**Hand-over after the customer visit: robot lawn mower for steep gardens**

The customer sells to owners of large, hilly gardens. Their present robots slip on banks and need a buried wire. They want an all-wheel-drive robot lawn mower that works without a boundary wire and avoids toys, pets and low branches.

- Quantity: 60,000 a year.
- Works cost: EUR 520 at most, without the dock.
- Work: a 3,000 m² lawn within a ten-hour day, and 3 hours of mowing per charge.
- Ground: banks of 70% (35 degrees), kerbs of 40 mm, bumpy turf. It must turn on the spot without tearing the grass.
- Cut: at least 360 mm wide with no strip left standing. Height adjustable from 30 to 60 mm by remote command.
- Size: within 770 mm long, 570 mm wide and 310 mm high, to suit the customer's garage and carton. Mass at most 21 kg, since one person lifts it.
- Weather: stays outside all season and gets hosed down; IP56.
- Safety: the robot mower standard, EN 50636-2-107. It needs a stop button on top, and the blades must stand still within 2 s of a stop or a lift.

It has to take two things that the customer already buys:

- Battery pack: 21.6 V, 12 Ah, 72 x 140 x 70 mm, 1.6 kg. It gives 30 A continuously and 60 A for 10 s.
- Charging dock: 25.2 V, 5 A. Its two contacts touch the tail 32 mm apart and 110 mm above the ground.

Owners will change blades themselves, so that must be a job for one simple tool. Everything else is open.

# The design

The bank sets the drive. At the 21 kg limit the mower weighs 206 N, and a slope of 35 degrees pulls it back with 206 x 0.574 = 118 N. Rolling in grass adds a tenth of the 169 N on the ground, so I need 135 N, or 135 x 0.088 / 4 = 3.0 N m a wheel if all share. Uphill the rear wheels take more, so I rate every wheel at 5 N m, with 12 N m for short peaks. For blows I let one wheel carry the whole 206 N.

## Pulling with wheels that also slide sideways

Four plain tyres would scrub the turf in a turn on the spot. Front castors would not, but two driven wheels under half the weight need a grip of 118 / 84 = 1.4, which grass doesn't give. Steered front wheels need another drive and room to swing. I choose front wheels with free rollers round the rim: they pull forwards and let the nose roll sideways, so a speed difference between left and right steers. Each has two rows of nine rollers, staggered by 20 degrees so that one row covers the other's gaps. The rear wheels have lugged rubber tyres of 164 mm.

A bought frameless motor of 50 mm gives 0.25 N m. Driving directly, it is twenty times too weak. Stepped planets (56 and 12 teeth) between a sun of 12 and a ring of 63 give 56/12 x 63/12 = 24.5, so 6.1 N m, or about 5 after losses. The planet pins stand still and the ring turns the hub. All four hubs are alike: the cost aim decides that, since one set of tools then makes 240,000 a year. It also decides on sintered rings and planets; one pressing forms a planet's two toothings in fixed phase.

The hub turns on two 6001 bearings, 65 mm apart with the middle of the tread between them. The fixed 12 mm shaft is hollow for the cable. At its clamping flat a blow on the tread's outer edge gives 206 N x 81 mm = 16.7 N m, over about 139 mm³, or 120 MPa. A plate under four M4 screws presses on the flat. At peak torque it needs 12 N m / 3.3 mm = 3.6 kN, and the screws give about 8.

## Four wheels on bumpy ground

A rigid frame would lift one wheel and lose its grip. The rear axle is a rigid die-cast beam under the deck; the front one sways 10 degrees each way on a 12 mm shaft, 172 x tan 10° = 30 mm at each wheel. Sway alone can't tell when somebody lifts the mower, so the shaft's slider also runs on two upright 10 mm rods, 16 mm down and 5 up. A rise of 13 would bring the keel down to 37 mm, too low for the kerb. After 14.5 mm of drop a Hall switch stops the blades; a broken lead reads as lifted too.

The rods keep drive forces out of the springs. Both front motors at their peak twist the slider with 24 N m. If they push against each other with the wheels stuck, it is 136 N x 344 mm = 47 N m of yaw, or 840 N a rod over their 56 mm spacing. That bends a rod with about 11 N m, 112 MPa. The springs stand under two towers, 97 mm from the middle. A blow on one wheel's outer rollers reaches its tower as 206 x 191 / 97 = 406 N.

## The strip between two discs

One 360 mm disc would have to fit between the slide's rods and the rear axle. At my wheelbase of 413 mm about 340 are free there, before any wall or clearance, so the mower would grow by some 40 mm and still cut 40 mm less than two discs abreast. Those fit, but if level, their blades may not meet, and a strip stays uncut. Staggering them fore and aft takes about 42 mm to close it, which leaves about a centimetre between blades and front wheel for a wall and all clearances. So I let the circles overlap and run the left disc 3 mm higher. The axes stand at ±98 mm and the blades reach 101.86 mm: the cut is 399.7 mm wide with 7.7 mm of overlap. Between passing blades 3 - 0.6 - 0.4 of float = 2.0 mm remain. The step lies in the carrier and the shield, so the discs and motors are alike.

Each disc has six small blades that swing away from a stone. Each is held by one screw, which is the owner's whole job. A 0.3 N m motor drives each disc directly at 2,800 rpm. I estimate 0.00056 kg m² for disc and blades; braked at 0.3 N m, that stops in 0.00056 x 293 / 0.3 = 0.55 s.

Both motors hang in one carrier on two rods and a self-locking Tr8 x 2 screw. It sets the cut from 25 to 70 mm in about 11 s. Rubber bellows close the deck round the motor pods, and guards on the shield rise and fall with the blades.

## Finding the way, and wiring

Satellite positioning alone fails under trees and sees no pets, so a stereo camera and three ultrasonic sensors join it. The bumper's 5 mm of travel only works switches. Each wing has a drive board for its two wheels and its cutter. All six motors at their peak draw 4 x 8 + 2 x 10 = 52 A, within the pack's 60 A. Wheel cables run through shafts and axles into the tub; the cutters' hang in loops. Stop button and key drop a relay, and the bridges short the motors.

## Making and building it

At this volume tools pay for themselves. Shell and chassis are injection moulded in ASA and PC-ABS, with walls near 3 mm, 1 degree of draft and slides for the side openings. Hubs, axles and towers are die-cast A380, machined only at seats and screw holes. Rollers' carriers, discs, rims and shield are PA6-GF30. Motors, bearings, shaft seals, camera module and lead screw are bought.

The front axle passes through the nose first, then its slider, rods and boots. Cutters, boards and battery follow from above. The hubs are clamped on and plugged in while the tub is open; then shell, camera, wheels, shield, discs and bumper. A wheel comes off with six screws. The pack is harder to reach: guards, discs, shield and tail pan come off first, and then the shell with its eleven screws.

## Check against the brief

- Size and mass: met, 690 x 513 x 273 mm of the 770 x 570 x 310 allowed, and 18.6 kg of 21.
- Cut: met, 399.7 mm wide for the 360 asked, with no strip. Height met for 30 to 60 mm: the higher disc covers 26.5 to 71.5 mm, the lower 23.5 to 68.5. The remote command, by radio, is to be tested. The price is a 3 mm difference between the halves of a lane.
- Lawn: met on paper. 0.4 m x 0.6 m/s is 864 m² an hour, about 690 after overlaps and turns, so 4.4 h of mowing and one charge of about 2.4 h: 6.8 h of the ten, provided that the pack lasts 2.2 h at a time.
- Three hours: to be tested. 259 Wh allow 86 W on average, so the cutters must run well below their rating.
- Bank: torque met while all four wheels pull, 3.0 N m on average against 5; the rear wheels stay within that if the front pair pulls 135 - 2 x 5 / 0.082 = 13 N. The rear pair alone would need 135 x 0.082 / 2 = 5.5 N m each, which is over the rating and only good for short spells. A grip of 0.70 on wet grass is to be tested. Across a slope the rollers hold nothing sideways, so the rear tyres must; at 35 degrees that is 118 / 84 = 1.4 again, a miss. So the control takes steep banks straight up and down and turns on flatter ground; how steep it may cross is to be tested, and the customer must be asked whether the gardens leave room for such routes.
- Kerb and bumpy turf: to be tested. The keel clears 50 mm at rest and 45 with the front axle fully up, and the control raises the cutters first. At full rise about 7 degrees of sway remain. The bump stop's 20 mm of rubber may give a fifth, or 4 mm, which leaves 45 - 4 = 41 mm over a kerb of 40; that is to be tested.
- Turning without damage, finding the way without a wire and avoiding obstacles: to be tested.
- Stop button: met, on top of the shell, 244 mm up.
- Blade stop: 0.55 s of the 2 s allowed, met by estimate once triggered. Shorted motors brake less as they slow, but 0.00056 x 293 / 2 = 0.08 N m on average would do. The standard as a whole is to be tested. A lift by the tail is missed: only the inertial sensor and the rear wheels' load show it, and a tail raised by up to 413 x sin 35° = 237 mm looks like a bank. So the rear axle also needs a little drop and a Hall switch, at the cost of its rigid seat. Guides must then take its two motors' 24 N m, or the axle tips and feigns a lift; their room beside the battery has to be worked out.
- IP56 and a season outdoors: to be tested.
- Pack and dock: met. The pack's 72 x 140 x 70 mm fit between ribs and straps. Contacts 10 mm wide stand 32 mm apart and span 100 to 122 mm in height, round the dock's 110.
- Blade change: met, one screw a blade and one hex key.
- 60,000 a year: the processes suit it.
- Cost: not costed; parts and assembly have to be added up against the EUR 520 before release. Alike hubs, sintered gears and alike cutter parts serve it.

Weak spots remain. Switched off on a steep bank, the mower should stand, and that is missed: it creeps, at an estimated 0.1 m/s, since it has no friction brake. Its wheels need brakes that hold it there without power; their room, price and current have to be worked out. The bumper relies on the sensors to slow the mower first. Should they miss a child, 5 mm is too hard a stop, which is a miss too. It needs a soft face, whose shape has to be worked out and whose depth is to be tested. 80 mm of length are to spare, but its underside must rise as steeply as the bank: with the front wheels at the foot of 35 degrees, the ground under the bumper's edge, 155 mm ahead of the axle and 90 mm up, already reaches (155 - 88 x tan 17.5°) x 0.70 = 89 mm. With the front axle 5 mm up, that edge sinks by 5 x 568 / 413 = 7 mm and strikes the bank, so the present underside must rise too. Chassis and shell aren't ready for their tools, the last miss: they have sharp inside corners that need radii, and some shut-offs lack draft. Both have to be worked out place by place.

The rear axle's drop and switch, the wheels' brakes, the bumper's soft face and higher underside, and these radii and drafts aren't in the model below yet, and all of them hold up its release.

design.py (build123d, millimetres) builds the pieces and their assembly, and ends with product, the parts list, where each made piece names the folder of its shop programs. Its other words: bodies: what moves as one, the first standing still; joins: how the copies of a body hold; joints: a tree, each at 0 in the pose drawn; flexible: thin and springy; stops: copies that meet at the end of a range; couples: gears, screws, belts and cables; rolls: how it runs on the floor; springs: their two ends; cables: drawn only; order: each copy with the way it comes from, and how far; show: about six seconds of the product at work; along: threaded on before the wire is fixed; yearly: how many are made in a year; spec: the ratings, loads, sizes and flows of such a product; drives: what moves each axis; unit: two parts of one bought reducer or screw. Part 1 of 4:

FILE: design.py
"""Wire-free robot mower with four hub motors, omni front wheels and two blade discs. x left, y rearward, z up."""

import math
from functools import cache

from build123d import *


WALL, DRAFT = 3, 1
CUT = Mode.SUBTRACT
SIDES = (1, -1)  # left, right

# Body: outlines are given for the left half, as (x, y, corner radius)
WAIST_Z = 155  # height at which the outline has its true size
PLAN = [(0, -309, 200), (44, -305, 22), (72, -141, 5), (246, -66, 26), (238, 82, 60), (229, 150, 8), (70, 238, 10), (42, 327, 10)]
SEAM = [(-340, 117), (-141, 148), (-66, 131), (82, 147), (96, 157), (148, 163), (236, 190), (350, 192)]  # y, z of the shell's rim
SEAM_GAP, GASKET_T, CUP = 3, 4.5, 2.5
NOSE_ROWS = [(-326, 114, 41, 110), (-308, 133, 44, 128), (-275, 147, 49, 142), (-235, 163, 56, 157), (-200, 175, 62, 169), (-168, 186, 67, 180)]  # y, crown, half width, edge
DOME_ROWS = [  # control points from the ridge outward
    [(0, -138, 196), (34, -138, 194), (58, -138, 191), (68, -138, 188), (72, -138, 180), (73, -139, 174), (74, -140, 169), (75, -141, 164), (76, -142, 159), (85, -156, 122)],
    [(0, -112, 204), (34, -112, 202), (58, -112, 199), (69, -113, 195), (74, -115, 187), (78, -118, 179), (82, -121, 175), (85, -123, 172), (88, -126, 168), (99, -146, 120)],
    [(0, -82, 213), (34, -82, 211), (58, -82, 208), (70, -82, 204), (76, -83, 197), (83, -85, 189), (110, -88, 183), (139, -90, 175), (148, -96, 169), (162, -118, 114)],
    [(0, -52, 222), (34, -52, 220), (58, -52, 217), (71, -52, 213), (79, -52, 207), (89, -53, 201), (140, -56, 186), (200, -60, 169), (211, -67, 163), (229, -89, 108)],
    [(0, -25, 228), (34, -25, 226), (58, -25, 223), (72, -25, 219), (82, -26, 214), (94, -27, 208), (155, -34, 188), (223, -47, 168), (236, -57, 160), (262, -76, 108)],
    [(0, 5, 233), (34, 5, 231), (58, 5, 228), (73, 5, 225), (85, 4, 221), (98, 3, 216), (162, -6, 194), (222, -22, 172), (234, -26, 164), (259, -30, 112)],
    [(0, 50, 237), (34, 50, 236), (58, 50, 233), (75, 50, 230), (90, 50, 226), (105, 49, 222), (165, 45, 201), (217, 38, 180), (229, 36, 172), (257, 34, 120)],
    [(0, 110, 239), (34, 110, 238), (58, 110, 235), (75, 110, 232), (90, 110, 229), (105, 110, 225), (165, 108, 205), (212, 104, 188), (224, 103, 182), (256, 101, 128)],
    *([(x, y, z - fall) for x, z in ((0, 237), (34, 236), (58, 234), (75, 232), (90, 229), (105, 225), (165, 206), (207, 191), (218, 186), (250, 134))] for y, fall in ((170, 0), (240, 9), (340, 28))),
]
FACETS = [[(75, 160, 232), (220, 103, 184), (69, 236, 214)], [(50, 196, 232), (66, 240, 213), (29, 320, 213)], [(203, 108, 189), (212, 160, 183), (196, 165, 178)]]  # haunch, tail edge, brow of the light
STOP_PLAN, STOP_AT, STOP_FLOOR, STOP_TOP, STOP_TRAVEL = [(19, 117, 4), (46, 158, 4), (34, 180, 4)], (0, 150), 226, 244, 2
STOP_SKIRT, STOP_GUIDE, STOP_STEM, STOP_SWITCH_AT, SWITCH_H = 231, (197.5, 239.5), 10.6, (0, 132), 8.7  # the guide is long enough for a press on any corner
STOP_SEAT, STOP_LEAD = (12.3, 3), (1.2, 20)  # the seat of the stem's O-ring, across and long; its lead-in, long and in degrees
STOP_SEAT_Z = STOP_GUIDE[0] + STOP_LEAD[0]
DRAIN_AT, DRAIN_D, DRAIN_Z = (41, 157), 8, (87, 222)  # from the stop button's well to the tail pan
KEYPAD_PLAN, KEYPAD_FLOOR = [(24, 69, 10), (34, 86, 8), (60, 88, 13), (63, 116, 13), (36, 116, 12), (25, 94, 9)], 232
KEYS = [(48, 102), (13, 81), (-13, 81), (-48, 102)]
RAIN_PLAN, RAIN_PINS = [(11, 33, 3), (11, 47, 3)], [(4, 40), (-4, 40)]
HAUNCH_RIBS, HAUNCH_PITCH = 26, 5.5
LIGHT_PLAN = [(95.5, 162, 1.5), (144, 165.5, 1.5), (144, 180, 1.5), (102.5, 181, 1.5)]  # y, z
LIGHT_AT = Plane((227.5, 122, 171.5), x_dir=(-0.075, 1, 0), z_dir=(1, 0.075, 0.6))
SONAR_D, SONAR_HOLE, SONAR_TILT = 15.5, 19, 15
SONARS = [((0, -155, 202), 0), ((112, -23, 208), 60), ((-112, -23, 208), -60)]  # face centre, bearing from straight ahead
HOOD_LEAN, HOOD = 19, [(-19, 50, -40, 80), (-12.5, 32, -17, 59), (-5, 21, -7, 43), (3, 16.5, -1.5, 32), (9.5, 11.5, 4, 24), (12.5, 5, 8.5, 18)]  # height, half width, front, back
CAMERA_PLAN = [(22, -117, 3), (27, -128, 3), (46, -128, 7), (56, -31, 8), (34, -29, 4), (29, -42, 3)]
CAMERA_SEAT = Plane((0, -118.5, 198), x_dir=(1, 0, 0), z_dir=(0, -0.26, 1))
CAMERA_SCREWS = [(36, -119, 204), (-36, -119, 204), (45, -39, 224.5), (-45, -39, 224.5)]  # x, y, height of the seat
CAMERA_WAY, COLLAR_TOP, PEDESTAL_TOP = (0, -97), 207, 234
PEDESTAL = [(27, -114, 4), (27, -56, 4)]
HEAD_SECTION, HEAD_LENGTH, HEAD_TAPER = [(27, 0, 20), (57, 7, 8), (58, 27, 6), (24, 33, 40)], 58, 3
HEAD_AT = Plane((0, -111, PEDESTAL_TOP), x_dir=(1, 0, 0), z_dir=(0, 0, 1)).rotated((90 + HEAD_TAPER, 0, 0))
HEAD_FLOOR, HEAD_CABLE = Plane(HEAD_AT.origin).rotated((2 * HEAD_TAPER, 0, 0)), (0, 31)
LENS_X, LENS_Y, HEAD_SCREWS, MODULE_X = 45, 17, [(14, 11), (-14, 11), (14, 43), (-14, 43)], 26
HEAD_CHIN = [(18, 0), (13, 4, 1)]

# Chassis
DECK, SKIRT, KEEL_FLOOR, CHIN = 97, 62, 50, 76
FLOOR, DECK_RIB, DECK_RIB_X = DECK + WALL, 119, 47
WING_PLAN = [(50, -150.5, 0), (246, -66, 26), (238, 82, 6), (75, 140, 8)]
KEEL_PLAN, KEEL_LEAN = [(35, -290, 10), (57, -141, 30), (50, -118, 20), (22, -84, 10)], 10
TAIL_PLAN = [(70, 110, 4), (61, 238, 20), (37, 319, 8)]
GRIP_PLAN = [(-52, 75, 7), (70, 72, 7), (73, 98, 0), (71, 137, 7), (-50, 120, 7), (-55, 98, 0)]  # y, z
GRIP_DEEP, PANEL_DEEP = 214, 236
SHELL_SCREWS = [(0, -245, 138), (88, -112, 154), (-88, -112, 154), (198, -64, 146), (-198, -64, 146), (194, 78, 168), (-194, 78, 168), (120, 178, 190), (-120, 178, 190), (26, 298, 194), (-26, 298, 194)]
GUARD_PLAN = [(214, -140, 3), (235, -131, 12), (257, -84, 40), (254, 84, 40), (247, 124, 3), (236, 122, 3), (242, 83, 30), (245, -82, 30), (227, -122, 6), (210, -129, 3)]
GUARD_SCREWS, GUARD_Z = [(228, -58), (225, 68)], (50, 66)
PAN_PLAN = [(64, 143, 6), (58, 236, 20), (41, 296, 10)]
PAN_SCREWS, PAN_DRAINS, PAN_Z = [(24, 158), (-24, 158), (24, 270), (-24, 270)], (156, 282), 56
SOCKET_PLAN, SOCKET_END, CATCH_X, CATCH_Y = [(28, 79, 4), (28, 99, 4)], -261, 13, -286
SOCKET_WAY = (-16, 89)
TAIL_WALL, CONTACT_X, CONTACT_Z, EYE_Z, KEY_Z = 319, 16, 122, 148, 168
VENT_AT = (0, 168)

# Axles and suspension
FRONT_Y, FRONT_R, FRONT_HUB = -208, 88, 120
REAR_Y, REAR_R, REAR_HUB = 205, 82, 131
SHAFT_D, SHAFT_FLAT, SHAFT_GRIP, NOTCH, GROOVE_TOP = 11.98, 5, 38, (-35.1, -1.9), 5.99  # the shaft is ground to slip into its bearing
CLAMP_HOLES, CLAMP_T = [(u, v) for u in (-28, -9) for v in (-10.5, 10.5)], 5  # from the hub's origin, along and across the axle
CLAMP_GAP, CLAMP_PAD = 0.5, 36  # milled off the axle's end, so that the plate bears on the shaft alone
SWAY, DROOP, RISE, PIVOT_HALF, BUMP_STOP = 10, 16, 5, 18, (15, 20)  # the axle sways by degrees, and drops and rises by millimetres
SLIDE_X, SLIDE_Y, SLIDE_D, SLIDE_ROD_Z = 28, -170, 10, (53, 143)  # two upright rods take the motors' torque, so that the springs carry weight alone
SLIDER_Y, SLIDER_Z, SLIDER_BORE, SLIDER_WEB = (FRONT_Y + PIVOT_HALF + 4, -158), (79, 115), 12, 4.4
BLOCK_HOLES, BLOCK_SEAT, BLOCK_PAD, SPIGOT = [(55.5, -176), (58, -161)], 130, 4, (6, 1.4)
SPIGOT_AT, BLOCK_SLOT = BLOCK_HOLES[0], 1  # a spigot on each front boss; the block's right holes are slots, so much longer than wide
WINDOW, WINDOW_X = [(FRONT_Y - 22, 57, 10), (FRONT_Y + 22, 57, 10), (FRONT_Y + 22, 124, 10), (FRONT_Y - 22, 124, 10)], 68
COLLAR, COLLAR_X = [(14, -SHAFT_FLAT, 0.4), (14, 13.7, 13)], (76, 83.5)
DROP_X, DROP_MAGNET, DROP_TRIP, DROP_LEG_Y = 15.5, (6, 30, 3), 14.5, -160  # the magnet's end passes the switch when the axle has dropped so far: 110 mT at rest, 55 there, 22 at the stop
TOWER_AT, TOWER_TILT, TOWER_R, TOWER_H, PLATE_TILT = (97, -214, 160), 12, 18.5, 21, 7.5
TOWER_SCREWS, BRACE_BARS = [(-229, 140.5), (-180, 151)], (-216, -192)  # y, z
SEAT_FOOT, SPRING_FOOT, SEAT_TOP, BUFFER_TIP, SPRING_TOP, TOWER_ROOF = -59.5, -52.5, -44, -27.5, 16, 18  # along the tower's axis
REAR_WAY = 51
REAR_HOLES = [(x, y) for x in (10, REAR_WAY) for y in (-17, 17)]

# Hub motor, along its own z from the axle's end outward
SUN, PLANET, PINION, RING, FAST_M, SLOW_M, SHIFT = 12, 56, 12, 63, 0.6, 0.8, 0.3
ORBIT = FAST_M * (SUN + PLANET) / 2
POST_R, LUG_R, EAR_R, WHEEL_PCR, PLANET_BORE = 20.6, 29.5, 45.5, 35, 4.06
STATOR_Z, PLATE_Z, CARRIER_Z, RING_Z, MOUTH_Z, END_Z = 33, (47, 52), (69.5, 72.5), (60, 69), 14, 81
HUB_BEARINGS, ROTOR_BEARINGS, HUB_SEAT, ROTOR_SEAT = (10, 75), (36, 47), 27.98, 12.99
WAVE, TIMING_D, TIMING_R = (12.2, 16, 0.8), 2.5, 9  # the bearings' spring washer as fitted; holes for the pins that time the planets

# Wheels, along the hub's z
KEY_R, DRUM_Z, ROWS_Z = 48.5, (26, 78), (33, 71)
ROLLERS, ROLLER_R, ROLLER_HALF, ROLLER_PIN, ROW_PHASE, NECK_R = 9, 73, 18.5, 5, (90, 70), 7
LUGS, TREAD_R, TYRE_Z = 12, 76, (20, 86)

# Cutters and lift, at a cut of 60
CUT_HEIGHT, CUT_RANGE, DISC_X, DISC_Y = 60, (25, 70), 98, 3
DISC_STEP = 3  # the blades' circles overlap: the left disc runs so much above the right, and the cut height is their mean
BLADES, BLADE_R, BLADE, BLADE_HOLE = 6, 78, (35, 18, 0.6), 6
DISC_R, BLADE_BOSS = BLADE_R + 9, 7
DISC_PCR, MOTOR_PCR, POD_Z, BRIDGE_Z, SUMP_Z, BRIDGE_TOP, SPOUT_TOP = 12.5, 21, 81, 157, 139, 169, 105.5
ROD_Y, ROD_Z, GUIDE_SEAT, NUT_Z, PORTAL_HALF, PORTAL_FOOT, FOOT_Z = 29, (96, 180), 10.05, 151.5, 48, 58, 112
PORTAL_HOLES = [(x, y * PORTAL_FOOT) for x in (-13, 13) for y in SIDES]
MOTOR_HOLES, SHIELD_HOLES = 45, 0  # angles of the motor's own four screws, and of the shield's four between them
SHIELD_PLAN, SHIELD_Z = [(40, -46, 30), (120, -56, 40), (176, -74, 20), (198, -74, 8), (215, -46, 8)], (71, 86)
SHIELD_SEAT = 69  # across the dish that meets each pod
SHIELD_POSTS, POST_FOOT = [(x, side * y) for x, y in ((188, 66), (208, 36)) for side in SIDES], 57  # clear of the blades' circle
FENDER_PLAN, FENDER_Z, FENDER_FLAT, FENDER_RISE = [(181, -83, 3), (194, -83, 4), (216, -46, 8)], (49, 53.5), 73, 5  # flat wherever a blade passes over it

# Bumper
BUMPER_FRONT, BUMPER_REAR, BUMPER_PLATE, BUMPER_TRAVEL = -363, -331, -326, 5
BUMPER_POSTS, BUMPER_MAGNETS, SLEEVE_Y = [(150, 108), (-150, 108)], [(100, 103), (-100, 103)], (-340, -328)  # x, z
LENS_PLAN, LENS_AT = [(113, -13, 2), (125, -1, 0)], Plane((0, BUMPER_REAR, 127), x_dir=(1, 0, 0), z_dir=(0, -10, 32))

# Electrics
BOARD_Z, BOARD_T, KEY_BOARD_TOP = 108, 1.6, 204
DRIVE_BOARD, DRIVE_AT, DRIVE_HOLES = (56, 104), (178, 6), [(x, y) for x in (-23, 23) for y in (-47, 47)]
MAIN_BOARD, MAIN_AT, MAIN_HOLES = (150, 62), (0, 104), [(x, y) for x in (-70, 0, 70) for y in (-26, 26)]
KEY_BOARD, KEY_AT, KEY_HOLES = (116, 104), (0, 120), [(-36, -40), (36, -40), (-50, 4), (50, 4), (-26, 46), (26, 46)]
KEY_CUTOUTS = [(d, (x - KEY_AT[0], y - KEY_AT[1])) for d, (x, y) in ((22, STOP_AT), (DRAIN_D + 2, DRAIN_AT))]
BATTERY, BATTERY_AT, PAD_T, STRAP_X, STRAP_Y = (72, 140, 70), (0, 216, 115), 3, 47, (172, 239)
MAIN_PLUGS = {
    "battery": (-57, 25), "charge": (2, 14), "thermistor": (9.5, 26), "tail": (22, 26), "keypad": (47, 26), "left power": (68, 6), "right power": (-68, 6),
    "left bus": (69, -11), "right bus": (-69, -11), "lift": (-13, -26), "home": (53, -26), "drop": (17, -26), "bumper": (35, -26),
}
DRIVE_PLUGS = {"first wheel": (-21, -30), "cutter": (-21, 0), "second wheel": (-21, 30), "power": (0, 46), "bus": (0, -47)}
KEY_PLUGS = {
    "main": (-2, -8), "camera": (20, -28), "nose sonar": (0, -47), "left sonar": (22, -47), "right sonar": (-22, -47), "rain": (-6, -28),
    "left lamp": (52, -34), "right lamp": (-52, -34), "aerial": (39, 18), "radio": (39, -13),
}
AERIAL_AT, AERIAL_HOLES, RADIO_AERIAL, SONAR_L = (0, 240, 200), (-34, 34), (80, 12, 0.6), 22


def both(half):
    """The whole outline from its left half."""
    return [*half, *((-p[0], *p[1:]) for p in reversed(half) if p[0])]


def rect(w, h, r=0, at=(0, 0)):
    return [(at[0] + u * w / 2, at[1] + v * h / 2, r) for u, v in ((1, -1), (1, 1), (-1, 1), (-1, -1))]


def polar(r, count, start=0):
    return [(r * math.cos(a), r * math.sin(a)) for k in range(count) for a in [math.radians(start + 360 * k / count)]]


def slope(degrees):
    return math.tan(math.radians(degrees))


def outline(corners, inset=0):
    """A sketch through corners (x, y, radius), moved in by inset."""
    points = [Vector(*c[:2]) for c in corners]
    if sum(a.cross(b).Z for a, b in zip(points, points[1:] + points[:1])) < 0:
        return outline(corners[::-1], inset)
    bends = []
    for k, (point, corner) in enumerate(zip(points, corners)):
        come, go = (point - points[k - 1]).normalized(), (points[(k + 1) % len(points)] - point).normalized()
        turn = math.atan2(come.cross(go).Z, come.dot(go))
        inward = Vector(0, 0, 1).cross(come + go).normalized()
        point += inward * inset / math.cos(turn / 2)
        r = math.copysign(max(corner[2] - math.copysign(1, turn) * inset, 0.4), turn) if corner[2:] and corner[2] else 0
        bends.append((point - come * r * math.tan(turn / 2), point + inward * r * (1 / math.cos(turn / 2) - 1), point + go * r * math.tan(turn / 2)))
    edges = []
    for last, bend in zip(bends[-1:] + bends, bends):
        edges.append(Edge.make_line(last[2], bend[0]))
        if bend[0] != bend[2]:
            edges.append(Edge.make_three_point_arc(*bend))
    return Face(Wire(edges))


def profile(corners):
    """A half section (r, z, radius) to revolve about z."""
    return Plane.XZ * outline(corners)


def prism(corners, z0, z1, taper=DRAFT, inset=0, plane=Plane.XY):
    """An extrusion that has its size at z0 and narrows toward z1 by taper, or widens if that is negative."""
    if taper < 0:
        return prism(corners, z1, z0, -taper, inset + abs(z1 - z0) * slope(taper), plane)
    face = Pos(0, 0, z0) * outline(corners, inset)
    face = face if (face.normal_at().Z > 0) == (z1 > z0) else -face
    return plane.location * (Solid.extrude_taper(face, (0, 0, z1 - z0), taper) if taper else Solid.extrude(face, (0, 0, z1 - z0)))


def pin(d, z0, z1, taper=0, at=(0, 0), plane=Plane.XY):
    """A boss or a hole: d across at z0, narrowing toward z1."""
    base, length = Plane((*at[:2], z0), x_dir=(1, 0, 0), z_dir=(0, 0, z1 - z0)), abs(z1 - z0)
    return plane.location * (Solid.make_cone(d / 2, d / 2 - length * slope(taper), length, base) if taper else Solid.make_cylinder(d / 2, length, base))


def drilled(d, z0, z1, at=(0, 0), plane=Plane.XY, tap=None):
    """A blind hole with the drill's point; tap: the thread's diameter and depth."""
    way = math.copysign(1, z1 - z0)
    mouth = [(tap[0] / 2, z0), (tap[0] / 2, z0 + way * tap[1]), (d / 2, z0 + way * tap[1])] if tap else [(d / 2, z0)]
    return plane.location * Pos(*at[:2]) * Solid.revolve(profile([(0, z0), *mouth, (d / 2, z1), (0, z1 + way * 0.3 * d)]), 360, Axis.Z)


def behind(plane, depth=0):
    """All that lies more than depth behind a plane."""
    return plane.location * Solid.make_box(1600, 1600, 800, Plane((-800, -800, -800 - depth)))


def facing(point, way):
    """The place of a screw or a fitting whose z points that way."""
    return Plane(tuple(point), z_dir=tuple(way)).location


def flipped(solids):
    """These and their mirror images on the right."""
    return [*solids, *(s.mirror(Plane.YZ) for s in solids)]


REARWARD = Plane((0, 0, 0), x_dir=(-1, 0, 0), z_dir=(0, 1, 0))  # sketches in x and z, extruded along y


def gear(teeth, module, shift, thinner, tip=None, root=None):
    """Involute teeth of 20 degrees, one of them centred on x."""
    pitch, pressure = module * teeth / 2, math.radians(20)
    base = pitch * math.cos(pressure)
    tip, root = tip or pitch + module * (1 + shift), root or pitch - module * (1.25 - shift)
    involute = lambda a: math.tan(a) - a
    half = lambda r: (module * (math.pi / 2 + 2 * shift * math.tan(pressure)) - thinner) / (2 * pitch) + involute(pressure) - involute(math.acos(min(base / r, 1)))
    low = max(root, base)
    radii, edges = (low, low + 0.4 * (tip - low), tip), []
    for k in range(teeth):
        spot = lambda r, way, n=k: Vector(r, 0).rotate(Axis.Z, math.degrees(2 * math.pi * n / teeth + way * half(r)))
        edges += [Edge.make_three_point_arc(*(spot(r, way) for r in radii)) for way in SIDES]
        edges += [Edge.make_line(spot(tip, -1), spot(tip, 1)), Edge.make_line(spot(root, 1), spot(root, -1, k + 1))]
        edges += [Edge.make_line(spot(root, way), spot(low, way)) for way in SIDES if low > root]
    return Face(Wire(edges))


def seam_z(y):
    return next(a[1] + (b[1] - a[1]) * (y - a[0]) / (b[0] - a[0]) for a, b in zip(SEAM, SEAM[1:]) if y <= b[0])


def under_seam(rise=0):
    """All that lies below the seam, moved up by rise."""
    line = [(-420, SEAM[0][1]), *SEAM, (420, SEAM[-1][1])]
    return prism([*((y, z + rise) for y, z in line), (420, -20), (-420, -20)], -340, 340, 0, plane=Plane.YZ)


def dome(inset):
    """The shell's sculpted top: quadratic patches over the control points, closed below."""
    rows = [[(0, y, crown), (half / 2, y, (2 * crown + edge) / 3), (half - 10, y, edge + 1), (half - 2, y, edge - 1), *((half + 1 + 1.5 * k, y, edge - 9 - 7 * k) for k in range(6))] for y, crown, half, edge in NOSE_ROWS]
    net = [[Vector(p) for p in both([*row, (row[-1][0] + 2, row[-1][1], 30)][::-1])] for row in rows + DOME_ROWS]
    last_i, last_j = len(net) - 1, len(net[0]) - 1

    def moved(i, j):
        cells = [((net[i + u][j] - net[i][j]) * u).cross((net[i][j + v] - net[i][j]) * v).normalized() for u in SIDES for v in SIDES if 0 <= i + u <= last_i and 0 <= j + v <= last_j]
        normal = sum(cells, Vector()).normalized()
        step = normal * inset * len(cells) / sum(normal.dot(c) for c in cells)
        return net[i][j] - Vector(step.X, step.Y * (0 < i < last_i), step.Z * (0 < j < last_j))

    def spans(points):
        ends = [points[0], *((a + b) / 2 for a, b in zip(points[1:-2], points[2:-1])), points[-1]]
        return [(a, mid, b) for a, mid, b in zip(ends, points[1:-1], ends[1:])]

    across = [spans([moved(i, j) for j in range(last_j + 1)]) for i in range(last_i + 1)]
    grid = [list(zip(*(spans([row[j][k] for row in across]) for k in range(3)))) for j in range(last_j - 1)]
    patches = [Face.make_bezier_surface([list(line) for line in patch]) for strip in grid for patch in strip]
    ends = [[Edge.make_bezier(*span) for span in across[i]] for i in (0, -1)]
    feet = [Edge.make_line(across[i][0][0], across[i][-1][-1]) for i in (0, -1)]
    skirts = [Edge.make_bezier(*patch[k]) for k in (0, -1) for patch in grid[k]]
    return Solid(Shell([*patches, *(Face(Wire([*end, foot])) for end, foot in zip(ends, feet)), Face(Wire(skirts + feet))])).fix()


def sonar_plane(k):
    centre, bearing = SONARS[k]
    way = Vector(0, -1, slope(SONAR_TILT)).rotate(Axis.Z, bearing)
    return Plane(centre, x_dir=Vector(1, 0, 0).rotate(Axis.Z, bearing), z_dir=way)


def nose_side(y, z, side=1):
    """A plane on the flat flank of the shell's nose, its z outward."""
    (x0, y0, _), (x1, y1, _) = PLAN[1:3]
    flat = Vector(y1 - y0, x0 - x1, 0).normalized()
    x = x0 + (x1 - x0) * (y - y0) / (y1 - y0) - (z - WAIST_Z) * slope(DRAFT) / flat.X
    return Plane((side * x, y, z), z_dir=(side * flat.X, flat.Y, slope(DRAFT)))


def tower_plane(side):
    return Plane((side * TOWER_AT[0], *TOWER_AT[1:]), x_dir=(1, 0, 0), z_dir=(0, -slope(TOWER_TILT), 1))


# ---------------------------------------------------------------- shell


def hood(inset):
    """The mound that carries an ultrasonic sensor."""
    rings = []
    for k, (high, half, front, back) in enumerate(HOOD):
        side = inset * math.sin(math.pi * (k + 1) / (len(HOOD) + 1))
        half, front, back = half - side, front + side, back - side
        spots = both([(0, front), (0.76 * half, 0.92 * front + 0.08 * back), (half, 0.6 * front + 0.4 * back), (0.62 * half, 0.17 * front + 0.83 * back), (0, back)])
        rings.append(Wire([Edge.make_spline([Vector(*spot, high - inset + 0.55 * side) for spot in spots[4:] + spots[:4]], periodic=True, parameters=list(range(9)))]))
    return Solid.make_loft(rings)


def haunch():
    ridge, front, rear = (Vector(p) for p in FACETS[0])
    return Plane(front, x_dir=rear - front, z_dir=(front - ridge).cross(rear - ridge))


def haunch_ribs():
    """The fine grooves across each haunch."""
    return flipped([prism(rect(2.6, 12, 0, (24 + k * HAUNCH_PITCH, 6)), 0.3, -0.5, 45, plane=haunch()) for k in range(HAUNCH_RIBS)])


@cache
def skin(inset):
    """The shell's outer body, or with inset the room under it."""
    with BuildPart() as body:
        add(dome(inset))
        add([Pos(centre) * Rot(0, 0, bearing) * Rot(HOOD_LEAN, 0, 0) * hood(inset) for centre, bearing in SONARS])
        add([prism(both([(11.5, -11.5, 11), (12.5, 24)]), -inset, 30, -35 + 8 * (k > 0), -inset / 2, sonar_plane(k)) for k in range(len(SONARS))], mode=CUT)  # open above
        add(prism(both(PLAN), 60, 260, DRAFT, inset - (WAIST_Z - 60) * slope(DRAFT)), mode=Mode.INTERSECT)
        wedge = Solid.make_box(260, 300, 150, Plane((5, 80, 140)))
        for a, b, c in FACETS:
            wedge -= behind(Plane(a, z_dir=(Vector(b) - Vector(a)).cross(Vector(c) - Vector(a))), inset)
        add(flipped(wedge.solids()), mode=CUT)
        add(prism(both(CAMERA_PLAN), 190, 250, -2, -0.5 - inset) - behind(CAMERA_SEAT, inset), mode=CUT)
        add([prism(both(plan), floor - wall, 250, -2, -0.3 - wall) for plan, floor, wall in ((STOP_PLAN, STOP_FLOOR, inset), (KEYPAD_PLAN, KEYPAD_FLOOR, 0.75 * inset), (RAIN_PLAN, KEYPAD_FLOOR, inset))], mode=CUT)
        if not inset:  # collars that stand above any water: for the camera's socket, and as the stop button's guide
            add([pin(18, COLLAR_TOP, 200, -1, CAMERA_WAY), pin(15.4, STOP_GUIDE[1], STOP_FLOOR - 1, -1, STOP_AT)])
    return body.part


def light_window(gap):
    return prism(LIGHT_PLAN, 210, 240, -DRAFT, 0.3 + gap, Plane.YZ)


def shell_side_holes():
    """For the sensors and the tower screws: plane, diameter."""
    return [(sonar_plane(k), SONAR_HOLE) for k in range(len(SONARS))] + [(nose_side(y, z, side), 4.5) for side in SIDES for y, z in TOWER_SCREWS]


def shell_bosses():
    """What hangs under the shell's top: x, y, foot, diameter, pilot hole."""
    bosses = [(x, y, z, 8, 3.1) for x, y, z in SHELL_SCREWS] + [(KEY_AT[0] + x, KEY_AT[1] + y, KEY_BOARD_TOP, 5.8, 2.3) for x, y in KEY_HOLES]
    return bosses + [(AERIAL_AT[0], AERIAL_AT[1] + y, AERIAL_AT[2], 6, 2.3) for y in AERIAL_HOLES]


def stop_seat():
    """The room for the stem's O-ring, behind a lead-in with rounded edges"""
    r, mouth, floor = STOP_SEAT[0] / 2, STOP_GUIDE[0], STOP_SEAT_Z + STOP_SEAT[1]
    flare = r + STOP_LEAD[0] * slope(STOP_LEAD[1])
    section = [(0, mouth - 1), (flare + 2, mouth - 1), (flare + 2, mouth), (flare, mouth, 0.2), (r, STOP_SEAT_Z, 1), (r, floor), (0, floor)]
    return Pos(*STOP_AT) * Solid.revolve(profile(section), 360, Axis.Z)


@cache
def shell_room():
    """The room under the shell, round its bosses"""
    with BuildPart() as room:
        add(skin(WALL))
        posts = [pin(d, z, 245, -0.5, (x, y)) - pin(hole + 0.1, z, z + (22.5 if d > 6 else 19), 0.55, (x, y)) for x, y, z, d, hole in shell_bosses()]
        posts += [pin(8.5, z - 19.5, 245, -0.5, (x, y)) for x, y, z in CAMERA_SCREWS]
        posts.append(pin(15.2, STOP_GUIDE[0], 245, -0.5, STOP_AT) - stop_seat())
        mouth = DRAIN_Z[1] - 10
        posts.append(pin(12.4, mouth, 245, -0.5, DRAIN_AT) - pin(DRAIN_D - 0.3, mouth, DRAIN_Z[1], 0, DRAIN_AT) - pin(10.4, mouth, mouth + 3, 30, DRAIN_AT))
        nose = SHELL_SCREWS[0]
        posts.append(prism(rect(120, 1.8, 0, nose[:2]), nose[2] + CUP + 1, 170, -0.5) - pin(4, nose[2], 170, 0, nose[:2]))  # ties the nose's boss to both flanks
        seats = [prism(both([(12, -12.5, 11), (13.5, 22)]), -1, -4, 0, plane=sonar_plane(k)) for k in range(len(SONARS))]
        add(posts + seats, mode=CUT)
        add(pin(12, COLLAR_TOP - 3.5, 195, -1, CAMERA_WAY))
    return room.part


def shell_top_holes():
    holes = [pin(3.3, z + 5, z - 17, 0.55, (x, y)) for x, y, z in CAMERA_SCREWS] + [pin(8, COLLAR_TOP, COLLAR_TOP - 4.5, 0, CAMERA_WAY)]
    holes += [pin(STOP_STEM + 0.2, STOP_GUIDE[1], STOP_SEAT_Z + 2, 0.5, STOP_AT), pin(5.5, STOP_FLOOR + 1, DRAIN_Z[1] - 1, 1, DRAIN_AT)]
    return holes + [pin(d, 236, 226, 0, at) for d, spots in ((7, KEYS), (4, RAIN_PINS)) for at in spots]


def make_shell():
    with BuildPart() as shell:
        add(skin(0))
        add(shell_room(), mode=CUT)
        add(under_seam(), mode=CUT)
        add(shell_top_holes() + haunch_ribs() + flipped([light_window(0)]), mode=CUT)
        add([pin(d, 1, -6, plane=plane) for plane, d in shell_side_holes()], mode=CUT)
    return shell.part


def make_gasket():
    with BuildPart() as gasket:
        add(prism(both(PLAN), 100, 200, 0, 0.2) - under_seam(-(SEAM_GAP + GASKET_T) / 2))
        add(prism(both(PLAN), 100, 200, 0, 3.7) - under_seam(-5.8))  # the lip that locates it inside the chassis
        add(prism(both(PLAN), 90, 210, 0, 6.8), mode=CUT)
        add(under_seam((GASKET_T - SEAM_GAP) / 2), mode=Mode.INTERSECT)
    return gasket.part


def make_light_lens(side):
    with BuildPart() as lens:
        add(light_window(0.1) & behind(LIGHT_AT))
        add(behind(LIGHT_AT, WALL), mode=CUT)
        add([prism(rect(2.6, 12, 0, (x, 1.5)), 0.3, -0.5, 45, plane=LIGHT_AT) for x in range(-16, 20, 3)], mode=CUT)  # flutes
        if side < 0:
            mirror(about=Plane.YZ, mode=Mode.REPLACE)
    return lens.part


def make_stop_cap():
    with BuildPart() as cap:
        add([prism(both(STOP_PLAN), STOP_SKIRT, STOP_TOP - 5, 1), prism(both([p[:2] for p in STOP_PLAN]), STOP_TOP - 5, STOP_TOP, 45, 0.9)])
        add([prism(both(STOP_PLAN), STOP_SKIRT, STOP_TOP - 6, 1, 2.2), prism(both([p[:2] for p in STOP_PLAN]), STOP_TOP - 6, STOP_TOP - 2.5, 45, 3.1)], mode=CUT)
        add(pin(STOP_STEM, STOP_TOP - 2, STOP_GUIDE[0], 0.5, STOP_AT))  # stem
        add(pin(4.1, STOP_GUIDE[0], STOP_TOP - 4, 0.5, STOP_AT), mode=CUT)
    return cap.part


THIMBLE_Z, THIMBLE_R = (STOP_GUIDE[0] - 2.5, KEY_BOARD_TOP + SWITCH_H), 20.5


def make_stop_thimble():
    """Keeps the cap in, and reaches back up round the guide to the switch beside it."""
    low, flange = THIMBLE_Z
    collar = [(6, STOP_GUIDE[0]), (5.95, STOP_SEAT_Z), (5.1, STOP_SEAT_Z), (5.05, STOP_GUIDE[0])]  # keeps the O-ring in its seat, off the lead-in
    with BuildPart() as thimble:
        revolve(profile([(2.6, low), (10, low, 1.5), (10.3, flange), (THIMBLE_R, flange), (THIMBLE_R - 0.1, flange + 2), (8.5, flange + 2, 1), (8.2, STOP_GUIDE[0], 0.4), *collar, (2.6, STOP_GUIDE[0])]), Axis.Z)
    return thimble.part


def make_keypad():
    with BuildPart() as keypad:
        add(prism(both(KEYPAD_PLAN), KEYPAD_FLOOR, 245, 0, -0.55))
        add(Pos(0, 0, 0.5) * dome(0), mode=Mode.INTERSECT)
        add([pin(17 if abs(x) > 20 else 14, KEYPAD_FLOOR + 1, 238.8 if abs(x) < 20 else 237.6, 3, (x, y)) for x, y in KEYS])
        add([pin(5, KEYPAD_FLOOR + 3, KEY_BOARD_TOP + 13.2, 1, at) for at in KEYS])  # plungers
        under = Pos(0, 0, -0.7) * dome(0)
        add([(pin(20.5, KEYPAD_FLOOR, 240, 3, at) & under) - pin(5.1, 240, KEYPAD_FLOOR - 1, 0.5, at) for at in KEYS], mode=CUT)  # webs of 1.2, which a finger bends
    return keypad.part


def make_rain_plate():
    with BuildPart() as plate:
        add(prism(both(RAIN_PLAN), KEYPAD_FLOOR, KEYPAD_FLOOR + 4, 2, -0.2))
        add([pin(3.1, KEYPAD_FLOOR, KEYPAD_FLOOR + 4, 0, at) for at in RAIN_PINS], mode=CUT)
    return plate.part


def make_sonar_sleeve():
    with BuildPart() as sleeve:
        revolve(profile([(SONAR_D / 2 - 0.2, 1.5), (11, 1.5, 1), (11, 0), (SONAR_HOLE / 2 + 0.25, 0), (SONAR_HOLE / 2 + 0.1, -8), (SONAR_D / 2 - 0.2, -8)]), Axis.Z)
    return sleeve.part


# ---------------------------------------------------------------- chassis


def tub_wall(plan, z0, inset):
    return prism(both(plan), 215, z0, DRAFT, inset - (215 - WAIST_Z) * slope(DRAFT))


def keel(inset):
    body = prism(both(KEEL_PLAN), KEEL_FLOOR + inset, 170, -KEEL_LEAN, inset * (1 - slope(KEEL_LEAN)))
    return body - prism([(-330, 30), (-228, 30), (-258, CHIN), (-330, CHIN)], -90, 90, 0, -inset, Plane.YZ)


def grip_hollows(inset):
    """The left hand grip and the shallow panel under it, grown by inset."""
    deep = prism(GRIP_PLAN, GRIP_DEEP - inset, 255, -DRAFT, 0.5 - inset, Plane.YZ) - behind(Plane((GRIP_DEEP, 0, FLOOR + 1), z_dir=(slope(DRAFT), 0, 1)), inset)
    return [prism(GRIP_PLAN, PANEL_DEEP - inset, 255, -DRAFT, -1.5 - inset, Plane.YZ), deep]


def socket(inset):
    return prism(both(SOCKET_PLAN), SOCKET_END + inset, -315, -0.6, -inset, REARWARD)


@cache
def hull(inset):
    """The chassis's outer body, or with inset the room in it."""
    with BuildPart() as body:
        add(Solid.make_box(600, 720, 120, Plane((-300, -345, 100))) - under_seam(inset - 9))
        add(tub_wall([(50, -150.5, 0), (270, -56.5, 0), (270, 70.6, 0), WING_PLAN[-1]], DECK + inset if inset else SKIRT, inset))
        add([tub_wall(TAIL_PLAN, DECK + inset, inset), keel(inset)])
        add(tub_wall(PLAN, 40, inset), mode=Mode.INTERSECT)
    return body.part


def chassis_posts():
    """Bosses on the deck and in the keel: x, y, top, diameter, pilot hole, its depth."""
    posts = [(side * DRIVE_AT[0] + x, DRIVE_AT[1] + y, BOARD_Z, 6, 2.3, 9) for side in SIDES for x, y in DRIVE_HOLES]
    posts += [(MAIN_AT[0] + x, MAIN_AT[1] + y, BOARD_Z, 6, 2.3, 9) for x, y in MAIN_HOLES]
    posts += [(x, DISC_Y + y, FOOT_Z, 8, 3.1, 13) for x, y in PORTAL_HOLES] + [(side * STRAP_X, y, FOOT_Z, 8, 3.1, 13) for side in SIDES for y in STRAP_Y]
    return posts + [(side * x, y, BLOCK_SEAT, 8, 3.1, 33) for side in SIDES for x, y in BLOCK_HOLES]


def underside_screws():
    """Blind bosses that are screwed into from below: x, y, pilot hole."""
    return [(side * x, REAR_Y + y, 3.9) for side in SIDES for x, y in REAR_HOLES] + [(x, y, 3.1) for x, y in PAN_SCREWS]


@cache
def chassis_room():
    """The room in the tub, round its bosses, wells and ribs"""
    with BuildPart() as room:
        add(hull(WALL))
        humps = [prism([(-59.5, 90), (76.5, 90), (74, 141, 9), (-53.5, 123.5, 9)], GRIP_DEEP - 8, 255, 0, plane=Plane.YZ) & prism(rect(60, 140, 0, (GRIP_DEEP + 26.3, 8.5)), 90, 150)]
        add(flipped(humps) + [prism(rect(63.5, 60, 4, (0, SOCKET_END - 26.5)), 60, SOCKET_PLAN[1][1] + WALL + 0.3)], mode=CUT)
        solids = [pin(14, z + CUP, 40, -0.7, (x, y)) - pin(8.6, z, z + CUP, -20, (x, y)) for x, y, z in SHELL_SCREWS]  # their cups locate the shell
        solids += [pin(d, top, 45, -0.5, (x, y)) for x, y, top, d, *_ in chassis_posts()]
        solids += [pin(hole + 5.5, BATTERY_AT[2] - 2, 95, -1, (x, y)) for x, y, hole in underside_screws()]
        solids += [pin(77, SPOUT_TOP, 95, -1, (side * DISC_X, DISC_Y)) for side in SIDES] + [pin(14, FLOOR + 3, 95, -1, (0, DISC_Y + side * ROD_Y)) for side in SIDES]
        solids += flipped([pin(16.5, SLIDER_Z[0] - 1 - DROOP, KEEL_FLOOR + 1, -1, (SLIDE_X, SLIDE_Y)), pin(SPIGOT[0], BLOCK_SEAT, BLOCK_SEAT + SPIGOT[1], 0, SPIGOT_AT)])
        add(solids, mode=CUT)
        frame = [rect(2, 164, 0, (DECK_RIB_X, -11.5)), rect(2, 72, 0, (80, 106.5))]  # they carry the lift from the keel to the wings' rear wall
        ribs = [prism(plan, DECK_RIB, 98, -0.5) for plan in frame] + [prism(rect(10, 2.4, 0, (x + 7, y)), BLOCK_SEAT - 0.5, 80, -0.5) for x, y in BLOCK_HOLES]
        ribs.append(prism(rect(2.2, 50, 0, (SLIDE_X, SLIDE_Y + 6)), KEEL_FLOOR + 9, KEEL_FLOOR + 1, -1))
        ribs = flipped(ribs) + [prism(rect(378, 2, 0, (0, 70.5)), DECK_RIB, 98, -0.5), prism(rect(2 * DECK_RIB_X, 2, 0, (0, -70)), FLOOR + 5, 98, -1)]
        ribs += [prism(rect(44, 2, 0, (0, y)), BATTERY_AT[2] + 14, 95, -0.5) for y in (BATTERY_AT[1] - BATTERY[1] / 2 - 1.6, BATTERY_AT[1] + BATTERY[1] / 2 + 1.6)]
        ribs += [prism(rect(20, 2, 0, (side * (BATTERY[0] / 2 + 10.6), 252)), BATTERY_AT[2] + 14, 95, -0.5) for side in SIDES]
        ribs.append(prism(rect(104, 2.2, 0, (0, SLIDE_Y)), KEEL_FLOOR + 8, KEEL_FLOOR + 1, -1))
        add(ribs, mode=CUT)
        add([pin(hole + 0.1, top, top - depth, 0.55, (x, y)) for x, y, top, d, hole, depth in chassis_posts()])
        add(flipped([pin(3.2, BLOCK_SEAT, BLOCK_SEAT + 2, -2, SPIGOT_AT)]))
    return room.part


def chassis_side_cores():
    """Openings that don't lie along the pull, each with its way out."""
    left = grip_hollows(0)
    left = [left[0].fuse(left[1]) - prism([(-45, 80, 4), (63, 78, 4), (65, 95, 4), (-47, 95, 4)], PANEL_DEEP - 1, PANEL_DEEP + 1.3, 10, plane=Plane.YZ), prism(WINDOW, 38, 80, -DRAFT, 0.5, Plane.YZ)]
    cores = [(core, Vector(side, 0, 0)) for core, side in zip(flipped(left), (1, 1, -1, -1))]
    cores.append((socket(0).fuse(pin(8, SOCKET_END - 1, SOCKET_END + 5, 0, SOCKET_WAY, REARWARD)), Vector(0, -1, 0)))
    tail = [prism(rect(10.4, 3, 0, (side * CONTACT_X, CONTACT_Z - 0.8)), TAIL_WALL + 3, TAIL_WALL - 5, 0, plane=REARWARD) for side in SIDES]
    return cores + [(core, Vector(0, 1, 0)) for core in tail + [pin(12, TAIL_WALL + 3, TAIL_WALL - 5, 0, (0, z), REARWARD) for z in (EYE_Z, KEY_Z)]]


def chassis_through_holes():
    holes = [pin(71, 90, FLOOR + 8, 1, (side * DISC_X, DISC_Y)) for side in SIDES] + [pin(8, 90, FLOOR + 1, 0, (side * REAR_WAY, REAR_Y)) for side in SIDES]
    holes += [pin(4.4, z - 5, z + 1, 0, (x, y)) for x, y, z in SHELL_SCREWS] + [pin(12, 90, FLOOR + 1, 0, at) for at in (VENT_AT, DRAIN_AT)]
    return holes + [prism(rect(12, 9, 0, (side * CATCH_X, CATCH_Y + 4.5)), 70, 80, 0) for side in SIDES]


@cache
def chassis_outside():
    with BuildPart() as body:
        add(hull(0))
        bosses = flipped([pin(8, SKIRT, FLOOR, -0.5, at) for at in GUARD_SCREWS] + [prism(rect(12, 2, 0, (x + 8, y)), SKIRT, FLOOR, -0.5) for x, y in GUARD_SCREWS[1:]])
        bosses += flipped([prism([(-60, FLOOR), (-56.5, 70.5, 9), (74, 67.5, 9), (77.5, FLOOR)], PANEL_DEEP - 8, 255, 0, plane=Plane.YZ) & prism(rect(40, 142, 0, (PANEL_DEEP + 16.6, 8.5)), FLOOR, 60)])
        bosses += [pin(14, FLOOR, ROD_Z[0] - 3, 1, (0, DISC_Y + side * ROD_Y)) for side in SIDES]
        add(prism(both(WING_PLAN), 55, DECK, DRAFT, 4) - keel(0) - bosses, mode=CUT)  # cutter recess
        add(flipped([prism(WINDOW, 42, WINDOW_X, DRAFT, -3.2, Plane.YZ)]))  # spouts for the axle boots
        add([pin(9, z - WALL, 40, -0.75, (x, y)) for x, y, z in SHELL_SCREWS], mode=CUT)
        add([pin(hole + 0.1, DECK, BATTERY_AT[2] - 4, 0.55, (x, y)) for x, y, hole in underside_screws()] + flipped([pin(3.2, SKIRT, DECK - 2, 0.55, at) for at in GUARD_SCREWS]), mode=CUT)
    return body.part


def rod_sockets():
    return [pin(8.15, FLOOR + 4, ROD_Z[0], 0, (0, DISC_Y + side * ROD_Y)) for side in SIDES] + flipped([pin(SLIDE_D + 0.05, SLIDE_ROD_Z[0], SLIDER_Z[0], -0.55, (SLIDE_X, SLIDE_Y))])


def make_chassis():
    with BuildPart() as chassis:
        add(chassis_outside())
        add(above_rim(), mode=CUT)
        add(chassis_room(), mode=CUT)
        add(chassis_through_holes() + rod_sockets() + [core for core, way in chassis_side_cores()], mode=CUT)
    return chassis.part


def above_rim():
    """What lies over the chassis's rim, but for the screw wells that rise into the shell."""
    return Solid.make_box(620, 740, 140, Plane((-310, -350, 100))) - under_seam(-SEAM_GAP) - [pin(15.6, z + CUP, z - 45, 0, (x, y)) for x, y, z in SHELL_SCREWS]

def guard_body(inset):
    """The left guard's rail with its two ears, or with inset the hollow under it."""
    low, top = GUARD_Z
    ears = [(-146, 40), (128, 40), (128, 52), (119, 82, 2), (96, 84, 2), (86, top, 3), (-86, top, 3), (-97, 85, 2), (-124, 86, 2), (-131, 56, 1), (-146, 56)]
    return prism(GUARD_PLAN, low, 90, 1.5, inset) & prism(ears, 200, 270, 0, inset, Plane.YZ)


def guard_tab(x, y):
    return [(x - 7, y - 15, 4), (x + 22, y - 15), (x + 22, y + 15), (x - 7, y + 15, 4)]


def make_side_guard(side):
    with BuildPart() as guard:
        add(guard_body(0))
        add([prism(guard_tab(x, y), SKIRT - 3.5, SKIRT) for x, y in GUARD_SCREWS])  # tabs under the chassis
        add([guard_body(2.6), *(pin(4.4, 55, 65, 0, at) for at in GUARD_SCREWS)], mode=CUT)
        if side < 0:
            mirror(about=Plane.YZ, mode=Mode.REPLACE)
    return guard.part


def pan_notch():
    """Room for the rear axle."""
    return prism([(REAR_Y - 24, 72, 3), (REAR_Y + 24, 72, 3), (REAR_Y + 25.5, 99), (REAR_Y - 25.5, 99)], -75, 75, 0, plane=Plane.YZ)


def make_tail_pan():
    plan = both(PAN_PLAN)
    with BuildPart() as pan:
        add(prism(plan, DECK, PAN_Z, 6))
        fillet(pan.faces().sort_by(Axis.Z)[0].edges(), 1.5)
        add(prism(plan, DECK, PAN_Z + 2.5, 6, 2.5), mode=CUT)
        add([pin(14, DECK, PAN_Z + 1, -1, at) for at in PAN_SCREWS])
        add([pin(9, DECK - WALL, PAN_Z, -1, at) for at in PAN_SCREWS] + [pin(4.4, DECK - 4, DECK, 0, at) for at in PAN_SCREWS], mode=CUT)
        add([pan_notch(), *(pin(5, PAN_Z, PAN_Z + 2.5, 0, (0, y)) for y in PAN_DRAINS)], mode=CUT)
    return pan.part


# ---------------------------------------------------------------- camera


def camera_base_casting():
    with BuildPart() as base:
        add(prism(both(CAMERA_PLAN), 190, 232, 1.5, -0.1) & behind(CAMERA_SEAT, -3.5))
        add(prism(both(PEDESTAL), 195, 244, 2) & behind(HEAD_FLOOR))
        add([pin(11, z, z - 8, -3, (x, y)) for x, y, z in CAMERA_SCREWS])
        fins = [(-111, 199), (-49, 215), (-49, 221), (-58, 225, 4), (-105, 212, 4), (-111, 205)]
        gap = prism(rect(100, 2, 0, (0, -68)), 212, 230, -3)
        add(flipped([fin for x in (30.5, 35, 39.5, 44) for fin in ((prism(fins, x - 3, x + 3, 0, plane=Plane.YZ) & prism(rect(2.6, 70, 0, (x, -80)), 198, 227, 1.2)) - gap).solids()]))
        add([behind(CAMERA_SEAT), prism(both(PEDESTAL), 190, 244, 2, 2.8) & behind(HEAD_FLOOR, WALL)], mode=CUT)
        add([pin(4.4, z + 1, z - 12, -2, (x, y)) for x, y, z in CAMERA_SCREWS] + [pin(d, 1, -4, -9, at, HEAD_FLOOR) for d, at in zip((3, 3, 3, 3, 13), [*HEAD_SCREWS, HEAD_CABLE])], mode=CUT)
    return base.part


def camera_housing_casting():
    with BuildPart() as housing:
        add(prism(both(HEAD_SECTION), 0, -HEAD_LENGTH, HEAD_TAPER))
        ribs = [prism(rect(6, 14, 1.5, (side * HEAD_SCREWS[0][0], 0)), -3, -HEAD_LENGTH, -1) for side in SIDES] + [pin(6.5, -18, -HEAD_LENGTH, -1, (side * MODULE_X, LENS_Y)) for side in SIDES]
        ribs += [prism(rect(2 * HEAD_CHIN[0][0] + 4, 11, 2), 0, -HEAD_LENGTH, -1), *(pin(11.5, 6.5 - HEAD_LENGTH, -HEAD_LENGTH, -3, (side * MODULE_X, LENS_Y)) for side in SIDES)]  # the raised floor backs the notch in the face
        add(prism(both(HEAD_SECTION), 0, 2.5 - HEAD_LENGTH, HEAD_TAPER, 2.5) - ribs, mode=CUT)
        add(prism(both(HEAD_CHIN), 0, 3, 5))
        add([pin(7.5, -HEAD_LENGTH, 4 - HEAD_LENGTH, 5, (side * MODULE_X, LENS_Y)) for side in SIDES], mode=CUT)
        add([prism(rect(2, 22, 0, (x, 17)), 1 - HEAD_LENGTH, -6 - HEAD_LENGTH, 3) for x in range(-16, 17, 4)])  # cooling fins
    return housing.part


def head_holes():
    """Places of the four screws and the cable in the head's floor, z into the head."""
    return [Plane(HEAD_AT.location.inverse() * HEAD_FLOOR.location * Pos(*at)) for at in [*HEAD_SCREWS, HEAD_CABLE]]


def make_camera_housing():
    with BuildPart() as housing:
        add(camera_housing_casting())
        add([pin(d, -1, 9, plane=plane) for d, plane in zip((3, 3, 3, 3, 12), head_holes())], mode=CUT)
        add([drilled(2.5, -18, -28, (side * MODULE_X, LENS_Y), tap=(3, 8)) for side in SIDES], mode=CUT)
    return housing.part


def make_camera_face():
    with BuildPart() as face:
        add(prism(both(HEAD_SECTION), 0, 3, 20, 0.6))
        add(prism(both(HEAD_CHIN), -1, 4, 0, -0.15), mode=CUT)
        add([pin(14.2, 0, 3, -15, (side * LENS_X, LENS_Y)) for side in SIDES] + [prism(rect(24, 10, 4, (0, LENS_Y)), 0, 3, -5)], mode=CUT)
    return face.part


CAP_SECTION = both([(59.5, 26.8), (24, 33.1), (21, 33.6), (17, 36)])
CAP_PLAN = both([(50, -119, 6), (60, -108, 4), (59, -62, 4), (49, -50, 4), (23, -50, 2), (17, -76, 3)])


def cap_layer(low, high):
    """The cap's folded roof between two heights over its underside."""
    fold = [(90, 21.4), *CAP_SECTION, (-90, 21.4)]
    section = HEAD_AT.location * Pos(0, 36 * slope(HEAD_TAPER), 36) * outline([(x, y + low) for x, y in fold] + [(x, y + high) for x, y in fold[::-1]])
    return Solid.extrude(section, (0, 130, 0))


def make_camera_cap():
    with BuildPart() as cap:
        add(cap_layer(0, 2.4))
        add(prism(CAP_PLAN, 252, 278, 0), mode=Mode.INTERSECT)
        add(flipped([prism(rect(1.8, 24, 0, (58.3, -85)), 253, 263, -1) & cap_layer(-12, 1)]))  # side flaps
    return cap.part


# ---------------------------------------------------------------- bumper


def bumper_body(inset):
    front, rear = rect(380, 27, 5, (0, 103.5)), rect(412, 48, 7, (0, 103))
    ends = [REARWARD.location * Pos(0, 0, y) * outline(plan, inset * 1.08) for plan, y in ((front, BUMPER_FRONT), (rear, BUMPER_REAR))]
    return Solid.make_loft([end.outer_wire() for end in ends], True) - behind(REARWARD.offset(BUMPER_FRONT + inset))


def notch():
    return prism(both([LENS_PLAN[0], (LENS_PLAN[1][0] + 5, 4, 0)]), 3, -5, 0, -0.06, LENS_AT)


def make_bumper_cover():
    with BuildPart() as cover:
        add(bumper_body(0))
        fillet(cover.faces().sort_by(Axis.Y)[0].edges(), 3)
        add([bumper_body(2.5), notch()], mode=CUT)
        add([pin(8.4, BUMPER_FRONT + 2, SLEEVE_Y[1], 0.5, at, REARWARD) for at in BUMPER_POSTS] + [pin(10, BUMPER_FRONT + 2, -338, 1, at, REARWARD) for at in BUMPER_MAGNETS])
        add(prism(rect(10, 2, 0, (0, 80)), BUMPER_REAR, BUMPER_REAR - 2, 0, plane=REARWARD))  # pad for the gate
        add([pin(3.2, SLEEVE_Y[1], SLEEVE_Y[1] - 32, 0.55, at, REARWARD) for at in BUMPER_POSTS], mode=CUT)
        add([pin(d, -338, y, taper, at, REARWARD) for at in BUMPER_MAGNETS for d, y, taper in ((6.05, -341, 0), (5, BUMPER_FRONT + 3, 0.5))], mode=CUT)
    return cover.part


def make_bumper_lens():
    with BuildPart() as lens:
        add(prism(both(LENS_PLAN), -0.1, -2.6, 0))
    return lens.part


def make_bumper_carrier():
    back = BUMPER_PLATE + WALL
    with BuildPart() as carrier:
        add(prism(rect(416, 56, 8, (0, 101)), BUMPER_PLATE, back, plane=REARWARD))
        add(prism(rect(394, 35, 4, (0, 103)), BUMPER_PLATE, BUMPER_PLATE - 6, plane=REARWARD) - prism(rect(390, 31, 2, (0, 103)), BUMPER_PLATE, BUMPER_PLATE - 6, -1, plane=REARWARD))
        add([prism(rect(2, 4, 0, (x, 121.5)), BUMPER_PLATE, BUMPER_PLATE - 3, plane=REARWARD) for x in range(-120, 121, 20)])
        ribs = [prism(rect(186, 2.4, 0, (-119, z)), back, back + 21, 0.7, plane=REARWARD) for z in (82, 88, 94, 100)]
        add(flipped([prism(rect(5, 19, 0, (-26.3, 91)), back, back + 18, 0.7, plane=REARWARD)]))  # the ribs' root on the tongue
        add(flipped([rib & prism([(20, back - 1), (207.6, back - 1), (207, back + 14, 3), (201, back + 20.5), (90, back + 20.5), (55, back + 18), (20, back + 18)], 70, 110, 0) for rib in ribs]))
        add([pin(d, BUMPER_PLATE, y, 1, at, REARWARD) for at in BUMPER_POSTS for d, y in ((17.4, SLEEVE_Y[1] - 2.5), (13, SLEEVE_Y[0]))])
        add([pin(d, SLEEVE_Y[1], y, -0.55, at, REARWARD) for at in BUMPER_POSTS for d, y in ((9, SLEEVE_Y[0]), (13.2, back))], mode=CUT)
        add(prism(both(SOCKET_PLAN), SOCKET_END, back - 1, -0.6, 0.2, REARWARD))  # tongue
        add([prism(both(SOCKET_PLAN), SOCKET_END - 2.5, BUMPER_PLATE - 7, -0.6, 2.7, REARWARD), pin(8, SOCKET_END, SOCKET_END - 3, 0, SOCKET_WAY, REARWARD)], mode=CUT)
        for side in SIDES:  # two catches with a long lead-in
            add(prism([(CATCH_Y + 0.35, 80), (CATCH_Y + 0.35, 77.9), (CATCH_Y + 1.5, 77.9), (CATCH_Y + 7, 79.1), (CATCH_Y + 7, 80)], side * CATCH_X - 4, side * CATCH_X + 4, 0, plane=Plane.YZ))
            add(catch_slot(side), mode=CUT)
    return carrier.part


def catch_slot(side):
    return prism([(side * CATCH_X + x, CATCH_Y + y) for x, y in ((-7, 20), (-7, -3), (7, -3), (7, 20), (5, 20), (5, -1), (-5, -1), (-5, 20))], 76, 82.5, 0)


# ---------------------------------------------------------------- hub motor, its gears packed with grease


def make_wheel_shaft():
    with BuildPart() as shaft:
        r = SHAFT_D / 2
        revolve(profile([(3.25, -SHAFT_GRIP), (r - 0.6, -SHAFT_GRIP), (r, 1.5 - SHAFT_GRIP), (r, 18), (8.5, 18), (8.5, 20), (7.03, 20), (7.03, 26), (6.6, 27), (3.25, 27)]), Axis.Z)  # the seat of the can is knurled
        add(prism(rect(14, 4, 0, (0, -SHAFT_FLAT - 2)), *NOTCH, 0), mode=CUT)  # the clamp plate lies in this notch and takes torque and side thrust
    return shaft.part


def motor_can_casting():
    with BuildPart() as can:
        revolve(profile([(0, 20), (27.6, 20, 2), (28.3, PLATE_Z[0]), (24.7, PLATE_Z[0]), (24.3, STATOR_Z + 0.4), (23.9, STATOR_Z + 0.4), (23.6, 23.5, 1.5), (11.3, 23.5, 1), (11, 27), (0, 27)]), Axis.Z)
        with PolarLocations(LUG_R, 3, 60):
            add(pin(8, PLATE_Z[0], 37, 2))
        add(pin(13.2, 20, 27, 2), mode=CUT)
    return can.part


def make_motor_can():
    with BuildPart() as can:
        add(motor_can_casting())
        revolve(profile([(0, 19), (7, 19), (7, 28), (20, 28), (20, STATOR_Z), (25.025, STATOR_Z), (25.025, PLATE_Z[0] - 0.4), (25.425, PLATE_Z[0]), (0, PLATE_Z[0])]), Axis.Z, mode=CUT)
        with PolarLocations(LUG_R, 3, 60):
            add(pin(3, PLATE_Z[0], 36), mode=CUT)
    return can.part


def gear_plate_casting():
    low, high = PLATE_Z
    with BuildPart() as plate:
        revolve(profile([(5.8, high), (28, high), (28.3, low), (25.4, low), (25.3, low - 1.5), (9.9, low - 1.5, 0.8), (9.5, ROTOR_BEARINGS[0]), (5.3, ROTOR_BEARINGS[0])]), Axis.Z)
        with PolarLocations(LUG_R, 3, 60):
            add(pin(8, low, high, 2))
    return plate.part


def make_gear_plate():
    low, high = PLATE_Z
    with BuildPart() as plate:
        add(gear_plate_casting())
        revolve(profile([(25, low), (25, low - 1.2), (24.7, low - 1.5), (26, low - 1.5), (26, low)]), Axis.Z, mode=CUT)  # pilot in the can
        add([pin(ROTOR_SEAT, z, z + 5) for z in ROTOR_BEARINGS], mode=CUT)
        add([pin(d, low - 2, high, 0, at) for d, r, start in ((3.98, ORBIT, 0), (3, POST_R, 60), (3.4, LUG_R, 60)) for at in polar(r, 3, start)], mode=CUT)
    return plate.part


def planet_carrier_casting():
    low, high = CARRIER_Z
    seat = HUB_BEARINGS[1]
    with BuildPart() as carrier:
        revolve(profile([(3.4, low), (24.2, low), (24, high), (8.3, high), (8.2, seat - WAVE[2] + 0.3), (6.6, seat - WAVE[2] + 0.3), (6.3, seat + 8), (2.7, seat + 8)]), Axis.Z)
        with PolarLocations(POST_R, 3, 60):
            add(pin(6.1, low, PLATE_Z[1], 1))
    return carrier.part


def make_planet_carrier():
    seat = HUB_BEARINGS[1]
    with BuildPart() as carrier:
        add(planet_carrier_casting())
        revolve(profile([(9, seat - WAVE[2]), (SHAFT_D / 2, seat - WAVE[2]), (SHAFT_D / 2, seat + 7.5), (5.5, seat + 8), (9, seat + 8)]), Axis.Z, mode=CUT)
        add([pin(d, PLATE_Z[1], CARRIER_Z[1], 0, at) for d, r, start in ((4.02, ORBIT, 0), (3.2, POST_R, 60), (TIMING_D, ORBIT - TIMING_R, 0)) for at in polar(r, 3, start)], mode=CUT)
    return carrier.part


SUN_Z, ROTOR_Z = (PLATE_Z[1], 59), (STATOR_Z - 2, STATOR_Z + 10)
